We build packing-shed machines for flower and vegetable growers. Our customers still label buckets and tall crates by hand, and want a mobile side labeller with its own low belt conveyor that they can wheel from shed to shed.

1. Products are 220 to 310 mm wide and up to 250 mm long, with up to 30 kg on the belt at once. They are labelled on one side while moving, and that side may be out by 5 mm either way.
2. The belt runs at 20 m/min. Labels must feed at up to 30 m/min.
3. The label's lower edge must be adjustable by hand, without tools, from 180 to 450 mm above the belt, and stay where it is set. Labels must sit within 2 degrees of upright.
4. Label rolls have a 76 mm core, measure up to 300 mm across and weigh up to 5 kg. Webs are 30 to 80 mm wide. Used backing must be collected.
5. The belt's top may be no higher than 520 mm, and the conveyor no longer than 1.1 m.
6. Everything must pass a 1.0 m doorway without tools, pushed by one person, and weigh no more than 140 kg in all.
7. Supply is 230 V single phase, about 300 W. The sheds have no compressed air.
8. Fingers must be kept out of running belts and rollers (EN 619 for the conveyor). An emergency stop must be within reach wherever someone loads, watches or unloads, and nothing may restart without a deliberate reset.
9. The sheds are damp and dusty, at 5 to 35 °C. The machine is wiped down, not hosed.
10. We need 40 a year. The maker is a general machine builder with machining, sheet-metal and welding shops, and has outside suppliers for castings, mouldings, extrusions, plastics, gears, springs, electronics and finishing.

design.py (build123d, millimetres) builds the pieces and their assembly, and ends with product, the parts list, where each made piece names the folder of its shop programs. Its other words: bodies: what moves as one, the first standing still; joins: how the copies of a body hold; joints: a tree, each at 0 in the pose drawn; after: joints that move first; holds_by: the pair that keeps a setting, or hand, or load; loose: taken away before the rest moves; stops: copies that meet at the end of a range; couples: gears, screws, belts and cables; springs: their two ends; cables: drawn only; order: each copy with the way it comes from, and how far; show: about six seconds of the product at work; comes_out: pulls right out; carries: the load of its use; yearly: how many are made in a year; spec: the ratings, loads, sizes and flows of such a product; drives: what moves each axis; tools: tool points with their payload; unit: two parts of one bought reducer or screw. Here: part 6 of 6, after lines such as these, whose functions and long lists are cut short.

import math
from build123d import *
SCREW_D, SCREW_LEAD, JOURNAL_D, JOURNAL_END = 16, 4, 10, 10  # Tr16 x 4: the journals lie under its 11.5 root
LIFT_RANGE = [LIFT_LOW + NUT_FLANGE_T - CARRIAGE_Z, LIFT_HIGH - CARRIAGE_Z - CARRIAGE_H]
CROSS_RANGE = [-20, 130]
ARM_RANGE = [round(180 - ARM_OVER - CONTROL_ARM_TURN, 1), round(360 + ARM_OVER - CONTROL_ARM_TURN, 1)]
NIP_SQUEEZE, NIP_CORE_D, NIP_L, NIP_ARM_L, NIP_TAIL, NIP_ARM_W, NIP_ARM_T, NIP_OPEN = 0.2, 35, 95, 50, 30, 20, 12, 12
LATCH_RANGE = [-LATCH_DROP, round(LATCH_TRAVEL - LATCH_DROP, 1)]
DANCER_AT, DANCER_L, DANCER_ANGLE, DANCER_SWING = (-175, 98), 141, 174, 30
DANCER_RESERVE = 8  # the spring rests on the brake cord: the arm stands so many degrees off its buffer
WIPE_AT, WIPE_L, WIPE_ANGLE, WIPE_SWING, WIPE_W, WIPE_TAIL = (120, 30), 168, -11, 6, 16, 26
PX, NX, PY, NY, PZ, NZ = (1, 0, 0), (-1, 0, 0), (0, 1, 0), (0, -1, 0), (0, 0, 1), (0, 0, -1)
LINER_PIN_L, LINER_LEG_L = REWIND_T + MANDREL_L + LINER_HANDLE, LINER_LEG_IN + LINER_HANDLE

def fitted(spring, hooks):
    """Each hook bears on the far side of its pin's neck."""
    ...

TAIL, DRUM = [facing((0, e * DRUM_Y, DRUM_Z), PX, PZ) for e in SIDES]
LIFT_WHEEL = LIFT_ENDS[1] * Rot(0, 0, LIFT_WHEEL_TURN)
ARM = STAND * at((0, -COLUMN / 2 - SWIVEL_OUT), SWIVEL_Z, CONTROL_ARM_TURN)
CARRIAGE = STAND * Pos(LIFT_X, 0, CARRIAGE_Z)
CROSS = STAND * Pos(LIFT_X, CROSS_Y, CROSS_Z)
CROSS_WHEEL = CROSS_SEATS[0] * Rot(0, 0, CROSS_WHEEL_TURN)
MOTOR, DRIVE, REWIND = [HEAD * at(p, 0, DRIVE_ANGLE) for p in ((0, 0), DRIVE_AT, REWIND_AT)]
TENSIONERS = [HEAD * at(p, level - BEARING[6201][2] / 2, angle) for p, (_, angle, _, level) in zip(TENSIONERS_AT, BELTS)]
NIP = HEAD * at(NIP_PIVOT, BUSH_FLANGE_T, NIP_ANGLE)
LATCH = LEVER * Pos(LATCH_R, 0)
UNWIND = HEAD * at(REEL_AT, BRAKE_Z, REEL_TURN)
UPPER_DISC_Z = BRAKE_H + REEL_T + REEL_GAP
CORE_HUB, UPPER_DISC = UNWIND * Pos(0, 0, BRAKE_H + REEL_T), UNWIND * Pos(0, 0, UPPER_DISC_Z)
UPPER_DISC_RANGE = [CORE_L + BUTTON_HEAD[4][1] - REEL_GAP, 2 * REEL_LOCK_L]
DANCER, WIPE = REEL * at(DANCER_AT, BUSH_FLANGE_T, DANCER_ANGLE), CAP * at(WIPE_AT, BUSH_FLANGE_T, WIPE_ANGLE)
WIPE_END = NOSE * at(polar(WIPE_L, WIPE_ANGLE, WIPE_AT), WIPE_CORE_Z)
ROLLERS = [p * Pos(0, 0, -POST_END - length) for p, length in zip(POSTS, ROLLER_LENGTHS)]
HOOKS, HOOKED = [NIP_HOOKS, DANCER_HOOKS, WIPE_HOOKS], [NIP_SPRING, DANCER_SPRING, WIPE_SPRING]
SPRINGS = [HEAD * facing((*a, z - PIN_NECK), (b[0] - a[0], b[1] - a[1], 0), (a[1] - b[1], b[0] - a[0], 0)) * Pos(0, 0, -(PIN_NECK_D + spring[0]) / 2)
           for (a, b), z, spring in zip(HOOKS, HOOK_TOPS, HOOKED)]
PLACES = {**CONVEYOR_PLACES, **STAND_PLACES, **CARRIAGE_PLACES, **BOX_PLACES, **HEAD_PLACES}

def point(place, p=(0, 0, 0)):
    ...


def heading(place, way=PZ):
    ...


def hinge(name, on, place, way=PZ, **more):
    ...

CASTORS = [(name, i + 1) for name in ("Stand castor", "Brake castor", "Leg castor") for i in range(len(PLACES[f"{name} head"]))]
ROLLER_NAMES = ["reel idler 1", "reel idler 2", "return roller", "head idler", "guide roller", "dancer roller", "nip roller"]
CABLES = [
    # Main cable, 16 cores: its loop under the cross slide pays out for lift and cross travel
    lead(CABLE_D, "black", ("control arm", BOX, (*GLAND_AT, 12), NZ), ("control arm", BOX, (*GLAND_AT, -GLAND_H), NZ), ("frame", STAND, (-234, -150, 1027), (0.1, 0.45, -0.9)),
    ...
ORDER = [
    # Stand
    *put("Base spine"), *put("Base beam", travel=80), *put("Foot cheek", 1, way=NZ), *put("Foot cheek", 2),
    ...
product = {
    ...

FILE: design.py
    "joints": [
        hinge("belt drive", "frame", DRUM),
        hinge("tail drum", "frame", TAIL),
        hinge("lift wheel", "frame", LIFT_WHEEL, range=[-360 * z / SCREW_LEAD for z in LIFT_RANGE[::-1]], holds_by=["Lift nut-1", "Lift spindle-1"]),
        {"name": "lift", "type": "slide", "on": "frame", "moves": "lift", "at": point(CARRIAGE), "axis": list(PZ), "range": LIFT_RANGE,
         "holds_by": ["Clamping lever-1", "Lift rod-2"]},
        {"name": "cross", "type": "slide", "on": "lift", "moves": "head", "at": point(CROSS), "axis": heading(CROSS, PX), "range": CROSS_RANGE,
         "holds_by": ["Clamping lever-2", "Cross rod-1"]},
        hinge("cross wheel", "head", CROSS_WHEEL, range=[-360 * x / SCREW_LEAD for x in CROSS_RANGE[::-1]]),
        hinge("stepper", "head", MOTOR),
        hinge("drive roller", "head", DRIVE),
        hinge("drive tensioner", "head", TENSIONERS[0]),
        hinge("tensioner", "head", TENSIONERS[1]),
        hinge("nip", "head", NIP, range=[-NIP_OPEN, 0]),
        {"name": "nip latch", "type": "slide", "on": "nip", "moves": "nip latch", "at": point(LATCH), "axis": list(PZ), "range": LATCH_RANGE, "after": {"nip": -NIP_OPEN}},
        hinge("dancer", "head", DANCER, range=[-DANCER_RESERVE, DANCER_SWING]),
        hinge("unwind", "head", UNWIND),
        hinge("rewind", "head", REWIND),
        hinge("rewind clutch", "rewind", REWIND, holds_by=["Friction disc-1", "Pressure disc-1"]),
        {"name": "liner pin", "type": "slide", "on": "rewind clutch", "moves": "liner pin", "at": point(PLACES["Liner pin"][0]), "axis": list(PZ),
         "range": [0, LINER_PIN_L], "loose": True},
        {"name": "upper disc", "type": "slide", "on": "unwind", "moves": "upper disc", "at": point(UPPER_DISC), "axis": list(PZ),
         "range": UPPER_DISC_RANGE, "comes_out": True, "holds_by": ["Thumb screw-1", "Unwind spindle-1"]},
        hinge("control arm", "frame", ARM, range=ARM_RANGE, holds_by=["Swivel disc-1", "Control arm-1"]),
        hinge("wipe arm", "head", WIPE, range=[0, WIPE_SWING]),
        hinge("wipe roller", "wipe arm", WIPE_END),
        *[hinge(name, on, place) for name, on, place in zip(ROLLER_NAMES, ["head"] * 5 + ["dancer", "nip"], ROLLERS)],
        *[hinge(f"{name.lower()} fork {i}", "frame", PLACES[f"{name} head"][i - 1]) for name, i in CASTORS],
        *[hinge(f"{name.lower()} wheel {i}", f"{name.lower()} fork {i}", PLACES[f"{name} wheel"][i - 1]) for name, i in CASTORS],
    ],

    "stops": [
        *[{"joint": "control arm", "at": end, "between": ["Control arm-1", "Column-1"]} for end in ARM_RANGE],
        {"joint": "upper disc", "at": UPPER_DISC_RANGE[0], "between": ["Disc screw-1", "Core hub-1"]},
        {"joint": "lift", "at": LIFT_RANGE[0], "between": ["Lift nut-1", "Lift block-1"]},
        {"joint": "lift", "at": LIFT_RANGE[1], "between": ["Lift carriage-1", "Lift block-2"]},
        {"joint": "cross", "at": CROSS_RANGE[0], "between": ["Stop collar-2", "Cross block-1"]},
        {"joint": "cross", "at": CROSS_RANGE[1], "between": ["Stop collar-1", "Cross block-1"]},
        {"joint": "nip", "at": -NIP_OPEN, "between": ["Nip arm-1", "Dowel-3"]},
        {"joint": "nip", "at": 0, "between": ["Nip tyre-1", "Drive roller-1"]},
        *[{"joint": "nip latch", "at": end, "between": ["Latch pin-1", "Latch body-1"]} for end in LATCH_RANGE],
        {"joint": "dancer", "at": -DANCER_RESERVE, "between": ["Dancer arm-1", "Buffer-1"]},
        {"joint": "dancer", "at": DANCER_SWING, "between": ["Dancer arm-1", "Buffer-2"]},
        {"joint": "wipe arm", "at": 0, "between": ["Wipe arm-1", "Dowel-4"]},
        {"joint": "wipe arm", "at": WIPE_SWING, "between": ["Wipe arm-1", "Dowel-5"]},
    ],
    # A turn of the stepper feeds 141 mm; the 50 mm mandrel would wind 157 mm, and its clutch slips the rest.
    "couples": [
        {"follows": "tail drum", "drive": "belt drive", "between": ["Tail tube-1", "Drum motor shell-1"], "belt": "Conveyor belt-1"},
        {"follows": "lift", "drive": "lift wheel", "ratio": -SCREW_LEAD / 360, "between": ["Lift nut-1", "Lift spindle-1"], "unit": True},
        {"follows": "cross", "drive": "cross wheel", "ratio": -SCREW_LEAD / 360, "between": ["Cross nut-1", "Cross spindle-1"], "unit": True},
        {"follows": "drive roller", "drive": "stepper", "between": ["Pulley-4", "Pulley-3"], "belt": "Drive belt-1"},
        {"follows": "rewind", "drive": "stepper", "between": ["Pulley-2", "Pulley-1"], "belt": "Rewind belt-1"},
        {"follows": "nip roller", "drive": "drive roller", "between": ["Nip tyre-1", "Drive roller-1"], "friction": True},
    ],
    "springs": [{"copy": f"{name} spring-1", "from": [body, point(place)], "to": ["head", point(place, (0, 0, fitted(spring, hooks)))]}
                for name, body, place, spring, hooks in zip(("Nip", "Dancer", "Wipe"), ("nip", "dancer", "wipe arm"), SPRINGS, HOOKED, HOOKS)],
    "drives": [
        {"joint": "stepper", "by": ["Stepper stator-1", "Stepper rotor-1"], "rated": 2.2, "peak": 4.5, "speed": 1273},
        {"joint": "belt drive", "by": ["Drum motor stator-1", "Drum motor shell-1"], "rated": 15, "peak": 25, "speed": 338},
    ],
    "tools": [{"on": "Reel disc-1", "at": point(UNWIND, (0, 0, UPPER_DISC_Z / 2)), "payload_kg": 5}],
    "carries": [{"on": ["Slider bed-1"], "newtons": 300}, {"on": ["Reel disc-1"], "newtons": 50}],
    # Rails: 230 V from the fused inlet (T2A) through the two-pole switch and the mains strip to both supplies; earth to studs on case, panel and hood.
    #   The motor supply's live and neutral pass two contacts of the safety relay; its 48 V 3.3 A go straight to the stepper driver (4.2 A a phase).
    #   24 V 1.1 A from the logic supply to board, fan, safety relay and the three sensors. 5 V 0.5 A from the board's converter to processor and display.
    #   230 V for the drum motor (0.9 A) from the starter's own fused inlet; the frame has its earth screw.
    #   The drum motor's thermal cut-out opens the starter's holding circuit, so that the belt waits for the start button.
    #   Motor, sensor and stop leads are sheathed cables of two to six cores, each drawn as one
    # Stepper: driver, four cores of the main cable, head strip, M12 plug, motor lead.
    # Trigger sensor (starts a label), gap sensor (ends it) and light barrier (counts): M12 plugs, head strip, five cores of the main cable, an optocoupler each on the board.
    # Stop buttons on control box, starter and far frame (wired through the starter): their contacts lie in series in the safety relay's two channels, by main cable and stop lead. The relay takes the mains off the motor
    #   supply, opens the starter's 24 V release with its third contact and tells the board with its fourth; only the reset button closes it again. No brakes, no encoders.
    "cables": CABLES,
    "order": ORDER,
    "show": [
        {"move": {"lift wheel": -360 * 200 / SCREW_LEAD, "cross wheel": -360 * 80 / SCREW_LEAD}, "seconds": 1.5},
        {"move": {"lift wheel": 0, "cross wheel": 0}, "seconds": 1.5},
        {"move": {"belt drive": -338, "stepper": -720, "unwind": -110, "dancer": DANCER_SWING, "wipe arm": WIPE_SWING, "wipe roller": 500}, "seconds": 1, "steady": True},
        {"move": {"belt drive": -676, "dancer": 0, "wipe arm": 0}, "seconds": 1, "steady": True},
        {"move": {"belt drive": -1014, "stepper": -1440, "unwind": -220, "dancer": DANCER_SWING, "wipe arm": WIPE_SWING, "wipe roller": 1000}, "seconds": 1, "steady": True},
        {"move": {"belt drive": -1352, "dancer": 0, "wipe arm": 0}, "seconds": 1, "steady": True},
    ],
    "spec": {"grams": 108000, "volts": 230, "watts": 300},
}
